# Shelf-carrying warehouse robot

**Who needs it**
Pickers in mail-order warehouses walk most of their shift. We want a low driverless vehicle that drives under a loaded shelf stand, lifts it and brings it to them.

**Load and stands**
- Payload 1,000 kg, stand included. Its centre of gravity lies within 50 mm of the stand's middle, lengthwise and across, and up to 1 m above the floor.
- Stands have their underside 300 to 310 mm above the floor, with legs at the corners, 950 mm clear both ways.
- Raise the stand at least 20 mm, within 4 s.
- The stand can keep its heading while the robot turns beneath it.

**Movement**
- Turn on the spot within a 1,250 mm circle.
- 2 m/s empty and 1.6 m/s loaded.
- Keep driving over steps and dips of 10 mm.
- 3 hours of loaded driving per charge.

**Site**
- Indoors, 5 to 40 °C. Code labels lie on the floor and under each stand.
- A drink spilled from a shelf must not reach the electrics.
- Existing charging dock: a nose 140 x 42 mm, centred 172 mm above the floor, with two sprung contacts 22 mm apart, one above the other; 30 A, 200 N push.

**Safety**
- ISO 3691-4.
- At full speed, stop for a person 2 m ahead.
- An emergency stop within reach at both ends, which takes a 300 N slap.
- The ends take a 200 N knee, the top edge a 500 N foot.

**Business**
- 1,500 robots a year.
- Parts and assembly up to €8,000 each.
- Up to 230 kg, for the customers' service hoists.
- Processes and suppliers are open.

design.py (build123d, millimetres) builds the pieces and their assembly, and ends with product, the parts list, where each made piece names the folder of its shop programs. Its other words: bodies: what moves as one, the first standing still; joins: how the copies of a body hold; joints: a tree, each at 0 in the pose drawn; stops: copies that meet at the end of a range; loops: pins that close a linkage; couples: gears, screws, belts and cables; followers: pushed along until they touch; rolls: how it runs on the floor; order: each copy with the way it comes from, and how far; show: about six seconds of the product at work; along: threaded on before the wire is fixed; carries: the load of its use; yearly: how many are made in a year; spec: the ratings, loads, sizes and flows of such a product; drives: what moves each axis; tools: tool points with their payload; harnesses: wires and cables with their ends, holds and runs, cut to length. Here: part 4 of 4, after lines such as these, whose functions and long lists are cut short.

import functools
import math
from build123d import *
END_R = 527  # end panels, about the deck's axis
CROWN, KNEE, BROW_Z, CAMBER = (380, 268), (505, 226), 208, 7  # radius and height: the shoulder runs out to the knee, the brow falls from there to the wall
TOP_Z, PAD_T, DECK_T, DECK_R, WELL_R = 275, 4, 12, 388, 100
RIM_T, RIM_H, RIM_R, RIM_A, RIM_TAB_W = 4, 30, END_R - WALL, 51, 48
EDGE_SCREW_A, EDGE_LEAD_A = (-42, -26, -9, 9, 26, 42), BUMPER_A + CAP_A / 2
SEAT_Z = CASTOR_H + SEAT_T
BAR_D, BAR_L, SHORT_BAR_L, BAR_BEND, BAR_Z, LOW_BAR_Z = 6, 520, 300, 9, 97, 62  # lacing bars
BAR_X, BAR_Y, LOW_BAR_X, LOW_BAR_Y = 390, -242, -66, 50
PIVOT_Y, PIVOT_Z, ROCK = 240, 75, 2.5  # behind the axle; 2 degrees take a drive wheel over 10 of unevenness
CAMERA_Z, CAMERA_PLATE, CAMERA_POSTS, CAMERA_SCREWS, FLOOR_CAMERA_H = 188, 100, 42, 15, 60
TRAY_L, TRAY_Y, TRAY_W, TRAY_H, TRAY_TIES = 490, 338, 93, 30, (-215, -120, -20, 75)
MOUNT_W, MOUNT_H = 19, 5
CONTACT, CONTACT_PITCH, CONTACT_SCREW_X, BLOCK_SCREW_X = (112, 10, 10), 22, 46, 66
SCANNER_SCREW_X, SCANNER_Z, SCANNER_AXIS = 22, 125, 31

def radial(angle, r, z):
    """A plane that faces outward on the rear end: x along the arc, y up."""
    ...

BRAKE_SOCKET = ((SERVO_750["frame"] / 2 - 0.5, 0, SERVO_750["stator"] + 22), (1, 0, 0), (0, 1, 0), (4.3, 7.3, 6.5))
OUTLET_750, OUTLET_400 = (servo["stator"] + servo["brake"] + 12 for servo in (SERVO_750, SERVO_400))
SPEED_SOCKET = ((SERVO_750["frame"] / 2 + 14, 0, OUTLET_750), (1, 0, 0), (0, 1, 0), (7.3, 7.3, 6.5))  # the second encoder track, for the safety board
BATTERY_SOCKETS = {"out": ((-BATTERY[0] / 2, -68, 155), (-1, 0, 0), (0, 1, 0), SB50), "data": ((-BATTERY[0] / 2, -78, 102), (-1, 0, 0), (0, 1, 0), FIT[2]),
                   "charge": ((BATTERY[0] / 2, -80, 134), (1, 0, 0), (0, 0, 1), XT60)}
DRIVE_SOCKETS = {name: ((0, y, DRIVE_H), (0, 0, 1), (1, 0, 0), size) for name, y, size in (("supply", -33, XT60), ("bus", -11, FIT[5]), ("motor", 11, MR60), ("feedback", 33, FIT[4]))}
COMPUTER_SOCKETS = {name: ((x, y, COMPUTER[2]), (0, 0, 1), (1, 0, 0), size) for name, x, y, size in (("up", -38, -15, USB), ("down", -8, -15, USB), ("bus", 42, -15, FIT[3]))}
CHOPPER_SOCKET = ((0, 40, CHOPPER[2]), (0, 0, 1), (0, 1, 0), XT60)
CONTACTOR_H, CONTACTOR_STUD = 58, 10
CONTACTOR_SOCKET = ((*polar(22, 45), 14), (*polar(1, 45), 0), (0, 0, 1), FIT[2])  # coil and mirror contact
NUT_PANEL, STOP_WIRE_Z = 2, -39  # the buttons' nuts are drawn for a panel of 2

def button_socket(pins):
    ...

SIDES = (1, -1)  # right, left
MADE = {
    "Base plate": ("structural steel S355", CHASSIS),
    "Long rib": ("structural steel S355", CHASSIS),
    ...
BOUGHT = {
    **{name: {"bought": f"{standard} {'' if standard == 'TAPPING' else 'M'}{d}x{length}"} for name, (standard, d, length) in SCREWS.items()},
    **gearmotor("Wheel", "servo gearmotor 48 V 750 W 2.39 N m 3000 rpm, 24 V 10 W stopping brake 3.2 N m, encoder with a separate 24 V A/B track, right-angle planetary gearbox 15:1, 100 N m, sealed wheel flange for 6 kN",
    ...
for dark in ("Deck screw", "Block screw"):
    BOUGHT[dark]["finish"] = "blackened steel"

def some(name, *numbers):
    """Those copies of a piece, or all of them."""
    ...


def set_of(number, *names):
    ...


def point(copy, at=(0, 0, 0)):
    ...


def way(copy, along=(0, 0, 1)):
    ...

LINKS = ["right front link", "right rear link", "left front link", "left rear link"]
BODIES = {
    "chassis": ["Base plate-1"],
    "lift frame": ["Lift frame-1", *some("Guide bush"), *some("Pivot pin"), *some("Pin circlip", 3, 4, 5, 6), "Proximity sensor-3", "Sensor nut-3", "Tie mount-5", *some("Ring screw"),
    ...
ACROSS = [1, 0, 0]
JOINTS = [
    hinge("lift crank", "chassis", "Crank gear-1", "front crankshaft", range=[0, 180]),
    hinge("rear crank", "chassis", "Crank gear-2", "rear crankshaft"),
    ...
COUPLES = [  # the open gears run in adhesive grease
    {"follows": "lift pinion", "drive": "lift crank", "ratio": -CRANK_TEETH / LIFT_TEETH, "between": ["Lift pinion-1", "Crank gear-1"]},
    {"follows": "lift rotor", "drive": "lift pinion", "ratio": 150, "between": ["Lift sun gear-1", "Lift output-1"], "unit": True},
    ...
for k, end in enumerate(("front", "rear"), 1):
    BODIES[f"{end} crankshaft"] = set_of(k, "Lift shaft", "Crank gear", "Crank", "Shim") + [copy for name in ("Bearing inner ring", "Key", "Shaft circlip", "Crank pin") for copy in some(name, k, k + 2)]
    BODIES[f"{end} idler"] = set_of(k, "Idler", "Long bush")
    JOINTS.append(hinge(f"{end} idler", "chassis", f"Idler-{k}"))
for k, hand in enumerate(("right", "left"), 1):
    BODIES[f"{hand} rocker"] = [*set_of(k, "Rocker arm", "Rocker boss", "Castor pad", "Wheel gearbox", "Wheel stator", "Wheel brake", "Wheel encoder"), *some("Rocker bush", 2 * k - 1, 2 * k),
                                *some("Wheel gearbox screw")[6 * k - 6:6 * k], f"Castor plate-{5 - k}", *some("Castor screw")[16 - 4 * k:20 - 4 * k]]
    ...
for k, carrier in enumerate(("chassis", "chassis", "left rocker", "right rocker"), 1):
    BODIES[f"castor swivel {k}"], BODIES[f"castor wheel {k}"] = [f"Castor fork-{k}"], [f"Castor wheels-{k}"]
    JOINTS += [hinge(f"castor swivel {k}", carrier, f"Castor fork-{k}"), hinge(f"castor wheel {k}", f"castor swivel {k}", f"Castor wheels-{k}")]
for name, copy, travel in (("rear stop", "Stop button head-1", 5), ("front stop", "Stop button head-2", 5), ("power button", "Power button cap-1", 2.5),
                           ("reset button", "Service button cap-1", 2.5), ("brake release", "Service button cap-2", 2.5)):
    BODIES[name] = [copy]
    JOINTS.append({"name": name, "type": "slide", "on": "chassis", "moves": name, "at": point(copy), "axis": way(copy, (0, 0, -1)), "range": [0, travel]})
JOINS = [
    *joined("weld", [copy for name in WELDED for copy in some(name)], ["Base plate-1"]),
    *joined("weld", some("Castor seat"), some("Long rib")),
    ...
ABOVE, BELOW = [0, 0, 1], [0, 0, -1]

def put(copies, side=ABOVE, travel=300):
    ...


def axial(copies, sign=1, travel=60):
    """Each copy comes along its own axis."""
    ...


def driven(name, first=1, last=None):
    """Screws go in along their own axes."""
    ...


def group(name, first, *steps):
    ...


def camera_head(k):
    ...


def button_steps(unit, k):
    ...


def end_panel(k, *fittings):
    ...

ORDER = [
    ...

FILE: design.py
    *camera_head(1), *group("well", "Camera well-1", put(["Window-1"]), put(["@camera 1"], BELOW), driven("Boss screw")), *put(["@well"]),
    *put(some("Cover sleeve")[:4]), *put(some("Cover washer")[:4]), *driven("Well screw"),
    *group("charging block", "Charging block-1", axial(some("Charging bar")), driven("Bar screw")),
    *group("charging port", "End bracket-1", put(["@charging block"], [0, -1, 0]), driven("Block screw"), driven("Terminal screw")), *put(["@charging port"]),
    *group("scanner", "End bracket-2", put(["Scanner-1"], [0, 1, 0]), driven("Scanner screw")), *put(["@scanner"]), *driven("Bracket screw"),
    *put(set_of(1, "Front stop bracket", "Rear stop bracket")), *driven("Stop bracket screw"),
    *put(some("Contactor")), *driven("Contactor screw"),
    *group("tray", "Tray-1", put(some("Clinch nut"), BELOW)), *put(["@tray"]), *driven("Tray screw"),
    *put(some("Board post")), *put(["Computer-1", *some("Aerial")]), *driven("Computer screw"),
    *put(set_of(1, "Power board", "Motion board", "Safety board")), *driven("Board screw"),
    *put(["Battery-1"]), *driven("Battery screw"), *axial(some("Tie mount", 1, 2, 3, 4, 6, 7, 8), 1, 15),
    *end_panel(1, button_steps("Power", 1)), *end_panel(2, button_steps("Service", 1), button_steps("Service", 2)),
    *axial(some("Panel sleeve")), *axial(some("Panel washer")), *driven("Panel screw"), *put(some("Terminal nut")),
    *axial(some("Stop cup")), *[step for k in (1, 2) for step in axial(set_of(k, "Stop button body", "Stop button head"))], *axial(some("Stop button nut"), -1, 20), *axial(some("Stop button contacts"), -1, 20),
    *put(set_of(1, "Slewing inner ring", "Slewing gear ring")), *driven("Ring screw"),
    *group("cover", "Top cover-1", put(some("Drain hose"), BELOW)), *put(["@cover"]), *put(some("Cover sleeve")[4:]), *put(some("Cover washer")[4:]), *driven("Cover screw"),
    *group("deck", "Deck-1", put(["Deck skirt-1"], BELOW), put(some("Outer pad") + some("Inner pad"))), *put(["@deck"]), *driven("Deck screw"), *put(["Skirt ring-1"]),
]

# ---------------------------------------------------------------- wiring

# Rails   48 V: the pack's output, which the power button switches; a 60 A fuse, both contactors in series, then a fuse for each drive (wheels 30 A, lift 20 A, turntable 15 A).
#         Wheels, turntable and converter at their ratings take 48 A; the lift runs at a standstill. A wheel drive's intake is limited to 30 A, which gives peak torque up to half speed.
#         A relay charges the drives through 47 ohms before the second contactor closes. The charging bars go to the pack's switched inlet, 30 A.
#         What the pack won't take back (a loaded stop returns 1.5 kJ, a lowering 0.6) goes to the chopper on the drives' side of the contactors; the drives return 2 kW at most.
#         24 V: a 6 A converter, fused ahead of the main fuse, gives 3.9 A. A 3 A fuse feeds control boards, computer, scanner, sensors, lamps and coils (1.8 A),
#         a 2 A fuse the drives' logic with the brakes of lift and turntable (1.2 A), and a 1.5 A fuse the wheel brakes (0.9 A).
#         3.3 V: made on the motion board, and for each safety channel apart. 5 V: from the computer to the cameras, and from each drive to its encoder.
# Motors  Servo drives 1 to 4 run turntable, lift, left and right wheel, each by a motor lead and a feedback cable. Lift and turntable take their brakes' current from their drives.
# Stops   Two channels, A and B. Each has a contact of both stop buttons, and a processor with a watchdog that reads both edges and its own output of the scanner; in series they hold a
#         force-guided relay. The relay feeds its contactor and one safe-torque-off input of all four drives, and the other channel reads relay and contactor back and can drop them too.
# Fields  Both channels count the wheels' second encoder tracks, and each gives one line of the two pairs that choose the scanner's field: 2 m at full speed, 1 m to 1 m/s, 0.3 m to 0.4 m/s,
#         and one as narrow as the robot, which passes between a shelf's legs, to 0.1 m/s. A speed above the field's, or above 0.1 m/s backward, drops the relays.
# Brakes  The wheel brakes are fed through both relays in series. The brake release button bridges these while it is held, so that a stopped robot can be pushed.
# Bus     One CAN line: battery, left wheel, lift, motion board, computer, safety board, turntable, right wheel; both end units terminate it. Its pair is twisted inside the braids too
# Others  The motion board reads the lift's two end sensors and the deck's zero, and switches the corner lights and both lamp rings.

PINS = {name: {ref: nets.split() for ref, nets in sockets.items()} for name, sockets in {
    "Power board": {"J1": "BAT", "J2": "GND", "J3": "GND LEFT", "J4": "GND LIFT", "J5": "GND RIGHT", "J6": "GND TURN", "J7": "+24V GND LOGIC GND LOGIC GND BRAKE_FEED GND LOGIC SAFE_A",
                    "J8": "FUSED", "J9": "DRIVES", "J10": "GND CHOPPER"},
    "Motion board": {"J1": "+24V GND ON CANH CANL LAMP LIGHT LAMP LIGHT", "J2": "+24V GND ON LAMP LIGHT +24V GND CANH CANL",
                     "J3": "SENSOR GND LOWERED SENSOR GND RAISED SENSOR GND ZERO LAMP RING_UP LAMP RING_DOWN"},
    "Safety board": {"J1": "LOGIC GND CANH CANL SAFE_A SAFE_B LOGIC GND LAMP LIGHT LAMP LIGHT STOP STOP MID_A MID_B EDGE_R GND ON GND +24V GND BRAKE GND",
                     "J2": "+24V GND ON LAMP LIGHT CANH CANL", "J3": "MID_A MID_B COIL_A COIL_B EDGE_F GND RESET GND BRAKE_FEED BRAKE",
                     "J4": "+24V GND NEAR_A NEAR_B FAR FIELD1_A FIELD1_B FIELD2_A FIELD2_B", "J5": "SAFE_A GND OPEN_A MIRROR_A SAFE_B GND OPEN_B MIRROR_B +24V GND RIGHT1 RIGHT2",
                     "J6": "BRAKE_FEED GND LOGIC SAFE_A SAFE_A SAFE_B BRAKE GND +24V GND LEFT1 LEFT2"},
    "Light board": {"J1": "LAMP LIGHT"},
    "Lamp ring": {"J1": "LAMP RING"},
}.items()}
COLOURS = {"GND": "black", "CANH": "yellow", "CANL": "green", **dict.fromkeys(("+24V", "LAMP", "SENSOR", "STOP", "BRAKE_FEED", "LOGIC"), "orange")}
ALONG_Y, LABEL, LAST = [0, 1, 0], "a numbered label on the lead", {"after": "Stop button contacts-2"}


def header(copy, ref="J1"):
    return {"board": copy, "ref": ref, "keyed": LABEL}


def plug(copy, kind, mouth):
    at, out, row, _ = mouth
    return {"on": copy, "by": kind, "at": point(copy, at), "out": way(copy, out), "row": way(copy, row), "keyed": LABEL}


def terminal(copy, kind, at, out, row=(1, 0, 0), **more):
    return {**plug(copy, kind, (at, out, row, None)), **more}


def drive_plug(k, name):
    return plug(f"Servo drive-{k}", {"supply": "XT60", "motor": "MR60", "bus": "Micro-Fit 2x5", "feedback": "Micro-Fit 2x4"}[name], DRIVE_SOCKETS[name])


def tie(copy, at, along):
    return {"tie": copy, "at": list(at), "along": along}


def mount(k, bundle):
    return tie(f"Tie mount-{k}", point(f"Tie mount-{k}", (0, 0, MOUNT_H + bundle / 2)), way(f"Tie mount-{k}", ACROSS))


def fork(at, along):
    return {"at": list(at), "along": list(along)}


def fan(board, ref, source, first, *branches):
    """Wires from a board's pins, in turn from the first; a branch is an end, its pins, the wires' size and their amps."""
    wires = []
    for end, pins, size, amps in branches:
        for pin in pins:
            net = PINS[board][ref][first + len(wires) - 1]
            colour = COLOURS.get(net, "red" if "silicone" in size else "blue")
            wires.append([net + ">RING" * net.startswith("RING"), f"{source}.{first + len(wires)}", f"{end}.{pin}", f"{size} {colour}", 0.05 if net in ("CANH", "CANL", "ON") else amps])
    return wires


def can_pair(source, outlets, target, inlets):
    return [[net, f"{source}.{a}", f"{target}.{b}", f"AWG24 {COLOURS[net]}", 0.05] for net, a, b in zip(("CANH", "CANL"), outlets, inlets)]


def onward(source, target):
    """The bus and both safe-torque-off lines, from one drive to the next."""
    return can_pair(source, (7, 8), target, (3, 4)) + [[net, f"{source}.{pin + 4}", f"{target}.{pin}", "AWG24 blue", 0.01] for net, pin in (("SAFE_A", 5), ("SAFE_B", 6))]


def harness(name, ends, runs, wires=(), holds=None, cables=(), **when):
    return {"name": name, **(when or LAST), "ends": ends, "holds": holds or {}, "runs": runs, "wires": list(wires), "cables": list(cables)}


def covered(cover, *via):
    return {"via": list(via), "cover": cover}


def motor_leads(name, copy, drive, size, amps, outlets, power_way, feedback_way, brake=True):
    """The two leads that a servo motor comes with, plugged into its drive."""
    out, row, power_at, feedback_at = outlets
    cores = [("+5V", "red", 0.15), ("0V", "black", 0.15), ("DATA+", "blue", 0.02), ("DATA-", "white", 0.02)] + [("BRAKE+", "brown", 0.4), ("BRAKE-", "grey", 0.4)] * brake
    return [harness(f"{name} motor", {"motor": terminal(copy, "lead", power_at, out, row), "drive": drive_plug(drive, "motor")}, [["motor", *power_way, "drive"]],
                    [[f"{name} {phase}", f"motor.{k}", f"drive.{k}", f"{size} silicone {colour}", amps] for k, (phase, colour) in enumerate(zip("UVW", ("red", "white", "blue")), 1)]),
            harness(f"{name} feedback", {"motor": terminal(copy, "lead", feedback_at, out, row), "drive": drive_plug(drive, "feedback")}, [["motor", *feedback_way, "drive"]],
                    cables=[{"kind": f"{len(cores)}x0.14 screened robot cable", "d": 4.4, "from": "motor", "to": "drive",
                             "cores": [[f"{name} {net}", str(k), str(k), colour, load] for k, (net, colour, load) in enumerate(cores, 1)]}])]


def bar_ties(side, x, z, names, places):
    return {name: tie(f"Lacing bar-{SIDES.index(side) + 1}", (side * x, y, z), ALONG_Y) for name, y in zip(names, places)}


def supply_ties(side):
    return bar_ties(side, BAR_X - 7, BAR_Z - 4, "abcde", (-240, -125, -10, 105, 220 if side > 0 else 150))


def signal_ties(side):
    return bar_ties(side, BAR_X + 2, BAR_Z + 8, "abmcde", (-245, -170, -57, 57, 170, 245))


def stop_ends(k):
    return {"stop in": terminal(f"Stop button contacts-{k}", "ferrule", (0, 19, STOP_WIRE_Z), (0, 1, 0), pitch=10),
            "stop out": terminal(f"Stop button contacts-{k}", "ferrule", (0, -19, STOP_WIRE_Z), (0, -1, 0), pitch=10),
            "edge": terminal(f"Contact edge-{k}", "M8 3", radial(EDGE_LEAD_A, RIM_R - RIM_T - 2, 0).origin, -radial(EDGE_LEAD_A, 0, 0).z_dir, (0, 0, 1))}


def button_plug(copy, pins):
    return plug(copy, f"JST PH {pins}", button_socket(pins))


def wheel_plugs(k):
    return {"wheel": drive_plug(5 - k, "bus"), "brake": plug(f"Wheel brake-{k}", "Micro-Fit 2x1", BRAKE_SOCKET), "speed": plug(f"Wheel encoder-{k}", "Micro-Fit 2x2", SPEED_SOCKET)}


def contactor_ring(k, side):
    return terminal(f"Contactor-{k}", "ring M5", (0, side * CONTACTOR_STUD, CONTACTOR_H), (0, side, 0), (0, 0, 1))


def board_ring(ref, side):
    return header("Power board-1", ref) | {"by": "ring M5", "out": [0, side, 0], "row": ABOVE}


def heavy(net, source, target):
    return [net, source, target, f"AWG8 silicone {COLOURS.get(net, 'red')}", 48]


def feed(ref, source, target, size, amps):
    return fan("Power board", ref, source, 1, (target, (1, 2), f"{size} silicone", amps))


def sensor_plug(k):
    return terminal(f"Proximity sensor-{k}", "M8 3", (0, 0, -46), (0, 0, -1), (0, 1, 0))


def usb(camera, port):
    return {"kind": "USB cable high-flex", "d": 3.8, "from": camera, "to": port, "amps": 0.3}


PAIR, FOUR = (1, 2), (1, 2, 3, 4)
M8_PINS = (1, 3, 4)  # IEC 60947-5-2: supply, 0 V, output
LAMP_WIRES, BRAKE_WIRES, SPEED_WIRES = (PAIR, "AWG24", 0.06), (PAIR, "AWG22 flex", 0.42), (FOUR, "AWG24 flex", 0.03)
STOP_WIRES = [(end, pins, "AWG24", 0.03) for end, pins in (("stop in", PAIR), ("stop out", PAIR), ("edge", M8_PINS[:2]))]
HARNESSES = [
    harness("Battery lead", {"pack": plug("Battery-1", "SB50", BATTERY_SOCKETS["out"]), "plus": board_ring("J1", -1), "minus": board_ring("J2", -1)},
            [["pack", 135, [-205, -436, 192], [-206, -452, 168], [-190, -428, 156], "plus"], ["pack", 145, [-222, -430, 192], [-232, -444, 168], [-216, -424, 156], "minus"]],
            [heavy("BAT", "plus.1", "pack.1"), heavy("GND", "minus.1", "pack.2")]),
    harness("Charging lead",
            {"pack": plug("Battery-1", "XT60", BATTERY_SOCKETS["charge"]) | LAST,
             **{pole: terminal(f"Charging bar-{k}", "ring M5", (0, 0, 0), (0.8, 0, -0.6), (0, 0, -1)) for k, pole in enumerate(("plus", "minus"), 1)}},
            [["pack", 115, [176, -450, 172], [150, -468, 172], "a"], ["a", 108, "plus"], ["a", 108, "minus"]],
            [["CHARGE+", "plus.1", "pack.2", "AWG12 silicone red", 30], ["CHARGE-", "minus.1", "pack.1", "AWG12 silicone black", 30]], {"a": mount(6, 8) | LAST}, after="@charging port"),
    harness("Left drive supply",
            {"wheel fuse": header("Power board-1", "J3"), "lift fuse": header("Power board-1", "J4"), "chopper fuse": header("Power board-1", "J10"),
             "wheel": drive_plug(3, "supply"), "lift": drive_plug(2, "supply"), "chopper": plug("Brake chopper-1", "XT60", CHOPPER_SOCKET)},
            [["wheel fuse", 65, [-298, -305, 196], "y"], ["lift fuse", 90, [-290, -304, 206], "y"], ["chopper fuse", 110, [-280, -300, 212], "y"], ["y", 150, [-368, -296, 150], [-378, -282, 112], "a"],
             ["a", 112, [-372, -204, 108], [-358, -192, 118], "wheel"], ["a", 117, "b", 117, "c", 117, "d", 47, "e", 115, [-374, 190, 102], [-348, 199, 114], "lift"],
             ["e", 205, [-368, 182, 112], [-310, 186, 130], [-262, 198, 128], "chopper"]],
            feed("J3", "wheel fuse", "wheel", "AWG12", 18) + feed("J4", "lift fuse", "lift", "AWG14", 12) + feed("J10", "chopper fuse", "chopper", "AWG12", 2),
            {"y": fork((-330, -302, 190), (-1, 0.1, -0.7)), **supply_ties(-1)}),
    harness("Right drive supply",
            {"fused": board_ring("J8", 1), "drives": board_ring("J9", 1), "wheel fuse": header("Power board-1", "J5"), "turn fuse": header("Power board-1", "J6"),
             "KM1": contactor_ring(1, 1), "KM2": contactor_ring(2, 1), "wheel": drive_plug(4, "supply"), "turn": drive_plug(1, "supply")},
            [["fused", 63, "y"], ["drives", 86, [-200, -272, 150], "y"], ["wheel fuse", 170, [-236, -302, 205], [-200, -284, 178], "y"], ["turn fuse", 140, [-226, -300, 193], [-200, -282, 170], "y"],
             covered("braid", "y", 63, "p", 110, "q", 110, "r"), ["r", 175, [150, -246, 135], [176, -275, 182], "KM1"], ["r", 200, [160, -250, 135], [200, -280, 178], [230, -302, 188], "KM2"],
             covered("braid", "r", 190, [165, -264, 130], [205, -292, 140], "t"), ["t", 190, [330, -302, 146], [375, -292, 114], "a"], ["a", 112, [372, -204, 108], [358, -192, 118], "wheel"],
             ["a", 117, "b", 117, "c", 117, "d", 120, "e", 110, [372, 258, 102], [348, 265, 112], "turn"]],
            [heavy("FUSED", "fused.1", "KM1.1"), heavy("DRIVES", "drives.1", "KM2.1"), *feed("J5", "wheel fuse", "wheel", "AWG12", 18), *feed("J6", "turn fuse", "turn", "AWG14", 10)],
            {"y": fork((-160, -250, 128), (1, 0.3, -0.6)), "t": mount(8, 11), **supply_ties(1),
             **{name: tie("Short lacing bar-1", (x, BAR_Y - 4, BAR_Z + 11), ACROSS) for name, x in zip("pqr", (-105, 0, 105))}}),
    harness("Contactor link", {"KM1": contactor_ring(1, -1), "KM2": contactor_ring(2, -1)}, [["KM1", 88, [207, -392, 190], "KM2"]], [heavy("SERIES", "KM1.1", "KM2.1")]),
    *[lead for k, (name, s) in enumerate((("Right wheel", 1), ("Left wheel", -1)), 1)
      for lead in motor_leads(name, f"Wheel encoder-{k}", 5 - k, "AWG14", 20, ((0, s, 0), (1, 0, 0), (47, 12 * s, OUTLET_750 + 6), (47, 12 * s, OUTLET_750 - 7)),
                              [225, [s * 318, -205, 212], [s * 348, -160, 165]], [240, [s * 306, -178, 210], [s * 344, -130, 165]], brake=False)],
    *motor_leads("Lift", "Lift encoder-1", 2, "AWG14", 20, ((0, 0, 1), (1, 0, 0), (47, -6, OUTLET_750 + 12), (47, 6, OUTLET_750 + 12)), [200, [-305, 244, 155]], [205, [-305, 263, 155]]),
    *motor_leads("Turn", "Turn encoder-1", 1, "AWG16", 11, ((1, 0, 0), (0, 1, 0), (44, 0, OUTLET_400 - 6), (44, 0, OUTLET_400 + 7)),
                 [220, [305, 288, 160], [334, 245, 168]], [305, [325, 305, 168], [352, 232, 182]]),
    harness("Left loom",
            {"motion": header("Motion board-1"), "safety": header("Safety board-1", "J6"), "power": header("Power board-1", "J7"), "pack": plug("Battery-1", "Micro-Fit 2x2", BATTERY_SOCKETS["data"]),
             "lift": drive_plug(2, "bus"), **wheel_plugs(2), "front light": header("Light board-3"), "rear light": header("Light board-2")},
            [covered("braid", "motion", 145, [-200, 345, 178], [-205, 322, 135], "g", 150, [-300, 286, 128], "f", 60, "e", 80, "d", 114, "c", 115, "m", 114, "b", 77, "a", 70, "r", 135, [-352, -326, 160], [-322, -343, 186], "power"),
             covered("braid", "safety", 150, [160, 338, 178], [115, 334, 150], "k", 100, "j", 115, [-58, 318, 146], "i", 130, [-185, 326, 132], "g"),
             covered("twisted", "r", 295, [-335, -358, 138], [-290, -406, 138], [-200, -430, 138], "pack"), covered("twisted", "d", 145, [-384, 208, 120], [-350, 221, 122], "lift"),
             covered("twisted", "b", 125, [-382, -198, 122], [-360, -184, 132], "wheel"),
             ["b", 150, [-380, -196, 134], [-335, -196, 160], "brake"], ["b", 150, [-382, -212, 134], [-345, -226, 164], "speed"],
             ["f", 70, [-352, 322, 148], "front light"], ["r", 75, [-350, -320, 150], "rear light"]],
            fan("Motion board", "J1", "motion", 1, ("power", PAIR, "AWG20", 1.8), ("pack", [3], "AWG24", 0.05), ("lift", (3, 4), "AWG24", 0.05), ("front light", *LAMP_WIRES), ("rear light", *LAMP_WIRES))
            + fan("Safety board", "J6", "safety", 1, ("power", (7, 8, 9), "AWG22", 1.5), ("power", [10], "AWG24", 0.03), ("lift", (5, 6), "AWG24", 0.02), ("brake", *BRAKE_WIRES), ("speed", *SPEED_WIRES))
            + onward("lift", "wheel") + can_pair("wheel", (7, 8), "pack", PAIR) + fan("Power board", "J7", "power", 3, ("wheel", PAIR, "AWG24", 0.1), ("lift", PAIR, "AWG24", 0.5)),
            {"g": mount(7, 9), "f": fork((-372, 290, 120), (0.85, 0.4, 0.3)), "r": fork((-378, -302, 130), (0.6, -0.6, 0.5)), **signal_ties(-1),
             **{name: tie("Tray-1", (x, TRAY_Y - 2, SEAT_Z + TRAY_H + 2), ACROSS) for name, x in zip("ijk", TRAY_TIES[1:])}}),
    harness("Right loom",
            {"safety": header("Safety board-1"), "coils": header("Safety board-1", "J5"), "turn": drive_plug(1, "bus"), **wheel_plugs(1),
             "front light": header("Light board-4"), "rear light": header("Light board-1"), "button": button_plug("Power button body-1", 4),
             **stop_ends(1), **{f"KM{k}": plug(f"Contactor-{k}", "Micro-Fit 2x2", CONTACTOR_SOCKET) for k in PAIR}},
            [covered("braid", "safety", 135, [246, 386, 182], [268, 376, 132], "g", 140, [355, 345, 112], "f", 55, "e", 80, "d", 114, "c", 115, "m", 114, "b", 77, "a", 80, "r", 95, "s"),
             ["coils", 125, [232, 356, 170], [256, 360, 130], "g"], covered("twisted", "d", 155, [384, 222, 120], [352, 243, 116], "turn"),
             covered("twisted", "b", 125, [382, -198, 122], [360, -184, 132], "wheel"),
             ["b", 150, [380, -196, 134], [335, -196, 160], "brake"], ["b", 150, [382, -212, 134], [345, -226, 164], "speed"],
             ["f", 75, [355, 322, 140], "front light"], ["r", 70, [346, -318, 148], "rear light"], ["r", 110, [345, -316, 92], [342, -316, 58], "edge"],
             ["s", 66, [314, -314, 146], [324, -322, 156], "stop in"], ["s", 90, [260, -334, 148], [256, -368, 154], "stop out"], ["s", 90, [222, -312, 140], "KM1"], ["s", 35, "KM2"],
             ["s", 120, [260, -332, 150], [260, -372, 166], "button"]],
            fan("Safety board", "J1", "safety", 1, ("turn", FOUR, "AWG24", 0.5), ("turn", (5, 6), "AWG24", 0.02), ("wheel", PAIR, "AWG24", 0.1), ("front light", *LAMP_WIRES), ("rear light", *LAMP_WIRES),
                *STOP_WIRES, ("button", FOUR, "AWG24", 0.02), ("brake", *BRAKE_WIRES))
            + fan("Safety board", "J5", "coils", 1, *[(f"KM{k}", FOUR, "AWG24", 0.13) for k in PAIR], ("speed", *SPEED_WIRES)) + onward("turn", "wheel"),
            {"g": mount(3, 10), "f": fork((384, 295, 106), (-0.3, 1, 0)), "r": fork((368, -306, 128), (-0.85, -0.45, 0.25)), "s": mount(1, 7), **signal_ties(1)}),
    harness("Tray link", {"motion": header("Motion board-1", "J2"), "computer": plug("Computer-1", "Micro-Fit 2x3", COMPUTER_SOCKETS["bus"]), "safety": header("Safety board-1", "J2")},
            [covered("braid", "motion", 145, [-85, 400, 182], "y", 125, [80, 386, 182], "safety"), covered("twisted", "y", 60, "computer")],
            fan("Motion board", "J2", "motion", 1, ("safety", (1, 2, 3, 4, 5), "AWG22", 0.9), ("computer", FOUR, "AWG22", 0.7)) + can_pair("computer", (5, 6), "safety", (6, 7)),
            {"y": fork((10, 398, 192), ACROSS)}),
    harness("Front loom",
            {"safety": header("Safety board-1", "J3"), **stop_ends(2), "reset": button_plug("Service button body-1", 2), "release": button_plug("Service button body-2", 2)},
            [covered("braid", "safety", 125, [130, 353, 178], "d", 100, "c", 105, "b", 100, "a", 85, [-250, 338, 128], "s"), ["s", 145, [-312, 314, 156], [-298, 334, 200], "stop in"],
             ["s", 70, [-304, 324, 120], "stop out"], ["s", 135, [-332, 312, 100], [-342, 312, 58], "edge"], ["a", 105, [-255, 362, 155], "reset"], ["a", 110, [-244, 358, 146], [-240, 388, 146], "release"]],
            fan("Safety board", "J3", "safety", 1, *STOP_WIRES, ("reset", PAIR, "AWG24", 0.03), ("release", PAIR, "AWG24", 0.84)),
            {"s": mount(2, 5), **{name: tie("Tray-1", (x, TRAY_Y + 6, SEAT_Z + TRAY_H - 3), ACROSS) for name, x in zip("abcd", TRAY_TIES)}}),
    harness("Scanner lead", {"safety": header("Safety board-1", "J4"), "scanner": terminal("Scanner-1", "lead", (31, 20, 5), (1, 0, 0), (0, 1, 0))},
            [covered("sleeve", "safety", 180, [108, 436, 174], [96, 474, 142], "scanner")], fan("Safety board", "J4", "safety", 1, ("scanner", range(1, 10), "AWG24", 0.17))),
    harness("Lift loom",
            {"motion": header("Motion board-1", "J3"), "lowered": sensor_plug(1), "raised": sensor_plug(2), "zero": sensor_plug(3) | {"exit": [-1, 0, 0]},
             "upper ring": header("Lamp ring-1"), "lower ring": header("Lamp ring-2"),
             **{port: plug("Computer-1", "USB-A", COMPUTER_SOCKETS[port]) for port in ("up", "down")},
             "upper camera": terminal("Camera-1", "lead", (0, -20, -16), (0, -1, 0)), "lower camera": terminal("Camera-2", "lead", (0, 20, -16), (0, 1, 0))},
            [["motion", 160, [-112, 352, 186], [-70, 334, 180], "t"], ["up", 140, [-46, 354, 208], "t"], ["down", 165, [-30, 354, 216], "t"],
             covered("braid", "t", 145, [-58, 318, 78], "c", 115, "b", 130, "a", 265, [-57, -98, 124], "m"), ["c", 130, [-30, 182, 70], [-12, 152, 82], "lowered"],
             ["b", 180, [-36, 90, 100], [-12, 122, 160], "raised"], ["b", 145, [-25, 72, 104], "lower camera"], ["a", 125, [-60, 28, 90], [-46, 10, 122], "lower ring"],
             ["m", 115, [-28, 52, 176], "upper camera"], ["m", 95, [-48, 30, 174], [-34, 12, 166], "upper ring"], ["m", 235, [-35, 70, 198], "n", 60, "zero"]],
            fan("Motion board", "J3", "motion", 1, *[(end, M8_PINS, "AWG26 flex", 0.02) for end in ("lowered", "raised", "zero")],
                *[(end, PAIR, "AWG26 flex", 0.02) for end in ("upper ring", "lower ring")]),
            {"t": mount(4, 9), "n": mount(5, 3), "m": tie("Camera plate-1", (-CAMERA_PLATE / 2 - 4, 0, CAMERA_Z - 1), ALONG_Y),
             **{name: tie("Low lacing bar-1", (LOW_BAR_X + 8, y, LOW_BAR_Z), ALONG_Y) for name, y in zip("abc", (0, 125, 235))}},
            [usb("upper camera", "up"), usb("lower camera", "down")]),
]

# ---------------------------------------------------------------- product

product = {
    "name": "Shelf-lifting warehouse robot, 1000 kg",
    "yearly": 1500,
    "pieces": {**{name: {"folder": name.lower().replace(" ", "_"), "material": material, "finish": finish} for name, (material, finish) in MADE.items()}, **BOUGHT},
    "bodies": BODIES,
    "joins": JOINS,
    "joints": JOINTS,
    "couples": COUPLES,
    "loops": [{"between": [name, "lift frame"], "at": point(f"Link bush-{2 * k}"), "axis": ACROSS} for k, name in enumerate(LINKS, 1)],
    "stops": [{"joint": f"{hand} rocker", "at": at, "between": [f"Rocker arm-{k}", "Base plate-1"]} for k, hand in enumerate(("right", "left"), 1) for at in (ROCK, -ROCK)]
    + [{"joint": "skirt ring", "at": 0, "between": ["Skirt ring-1", "Top cover-1"]}],
    "followers": [{"joint": "skirt ring", "between": ["Skirt ring-1", "Deck skirt-1"], "toward": -1}],
    "rolls": {"along": [0, 1, 0], "wheels": [["right wheel", "Tread-1"], ["left wheel", "Tread-2"], *[[f"castor wheel {k}", f"Castor wheels-{k}"] for k in (1, 2, 3, 4)]]},
    "drives": [
        {"joint": "right wheel", "by": ["Wheel stator-1", "Wheel rotor-1"], "rated": 33, "peak": 99, "speed": 1150, "brake": True},
        {"joint": "left wheel", "by": ["Wheel stator-2", "Wheel rotor-2"], "rated": 33, "peak": 99, "speed": 1150, "brake": True},
        {"joint": "lift crank", "by": ["Lift stator-1", "Lift rotor-1"], "rated": 430, "peak": 690, "speed": 60, "brake": True},  # the drive's current is limited to the gearbox's torques; 60 mm in 3 s
        {"joint": "turntable", "by": ["Turn stator-1", "Turn rotor-1"], "rated": 170, "peak": 370, "speed": 120, "brake": True},
    ],
    "tools": [{"on": "Deck-1", "at": [0, 0, TOP_Z], "payload_kg": 1000}],
    "carries": [{"on": some("Outer pad") + some("Inner pad"), "newtons": 9810}],
    "order": ORDER,
    "harnesses": HARNESSES,
    "show": [
        {"move": {"roll": 400}, "seconds": 1},
        {"move": {"lift crank": 180}, "light": True, "seconds": 3},
        {"move": {"turntable": 180}, "seconds": 1.5},
        {"move": {"roll": 0}, "seconds": 1},
    ],
    "spec": {"size": [830, 1090, 275], "grams": 195000, "volts": 48, "loads": [  # brief loads: a slap, the charger's push, a knee, a foot
        {"on": "Stop button body-1", "newtons": 300, "way": way("Stop button body-1", BELOW), "at": point("Stop button body-1")},
        {"on": "Charging bar-1", "newtons": 200, "way": ALONG_Y, "at": point("Charging bar-1", (0, 0, CONTACT[2]))},
        {"on": "End panel-1", "newtons": 200, "way": ALONG_Y, "at": [0, -END_R, SCANNER_Z]},
        {"on": "Top cover-1", "newtons": 500, "way": BELOW, "at": [0, -450, CROWN[1]]},
    ]},
}
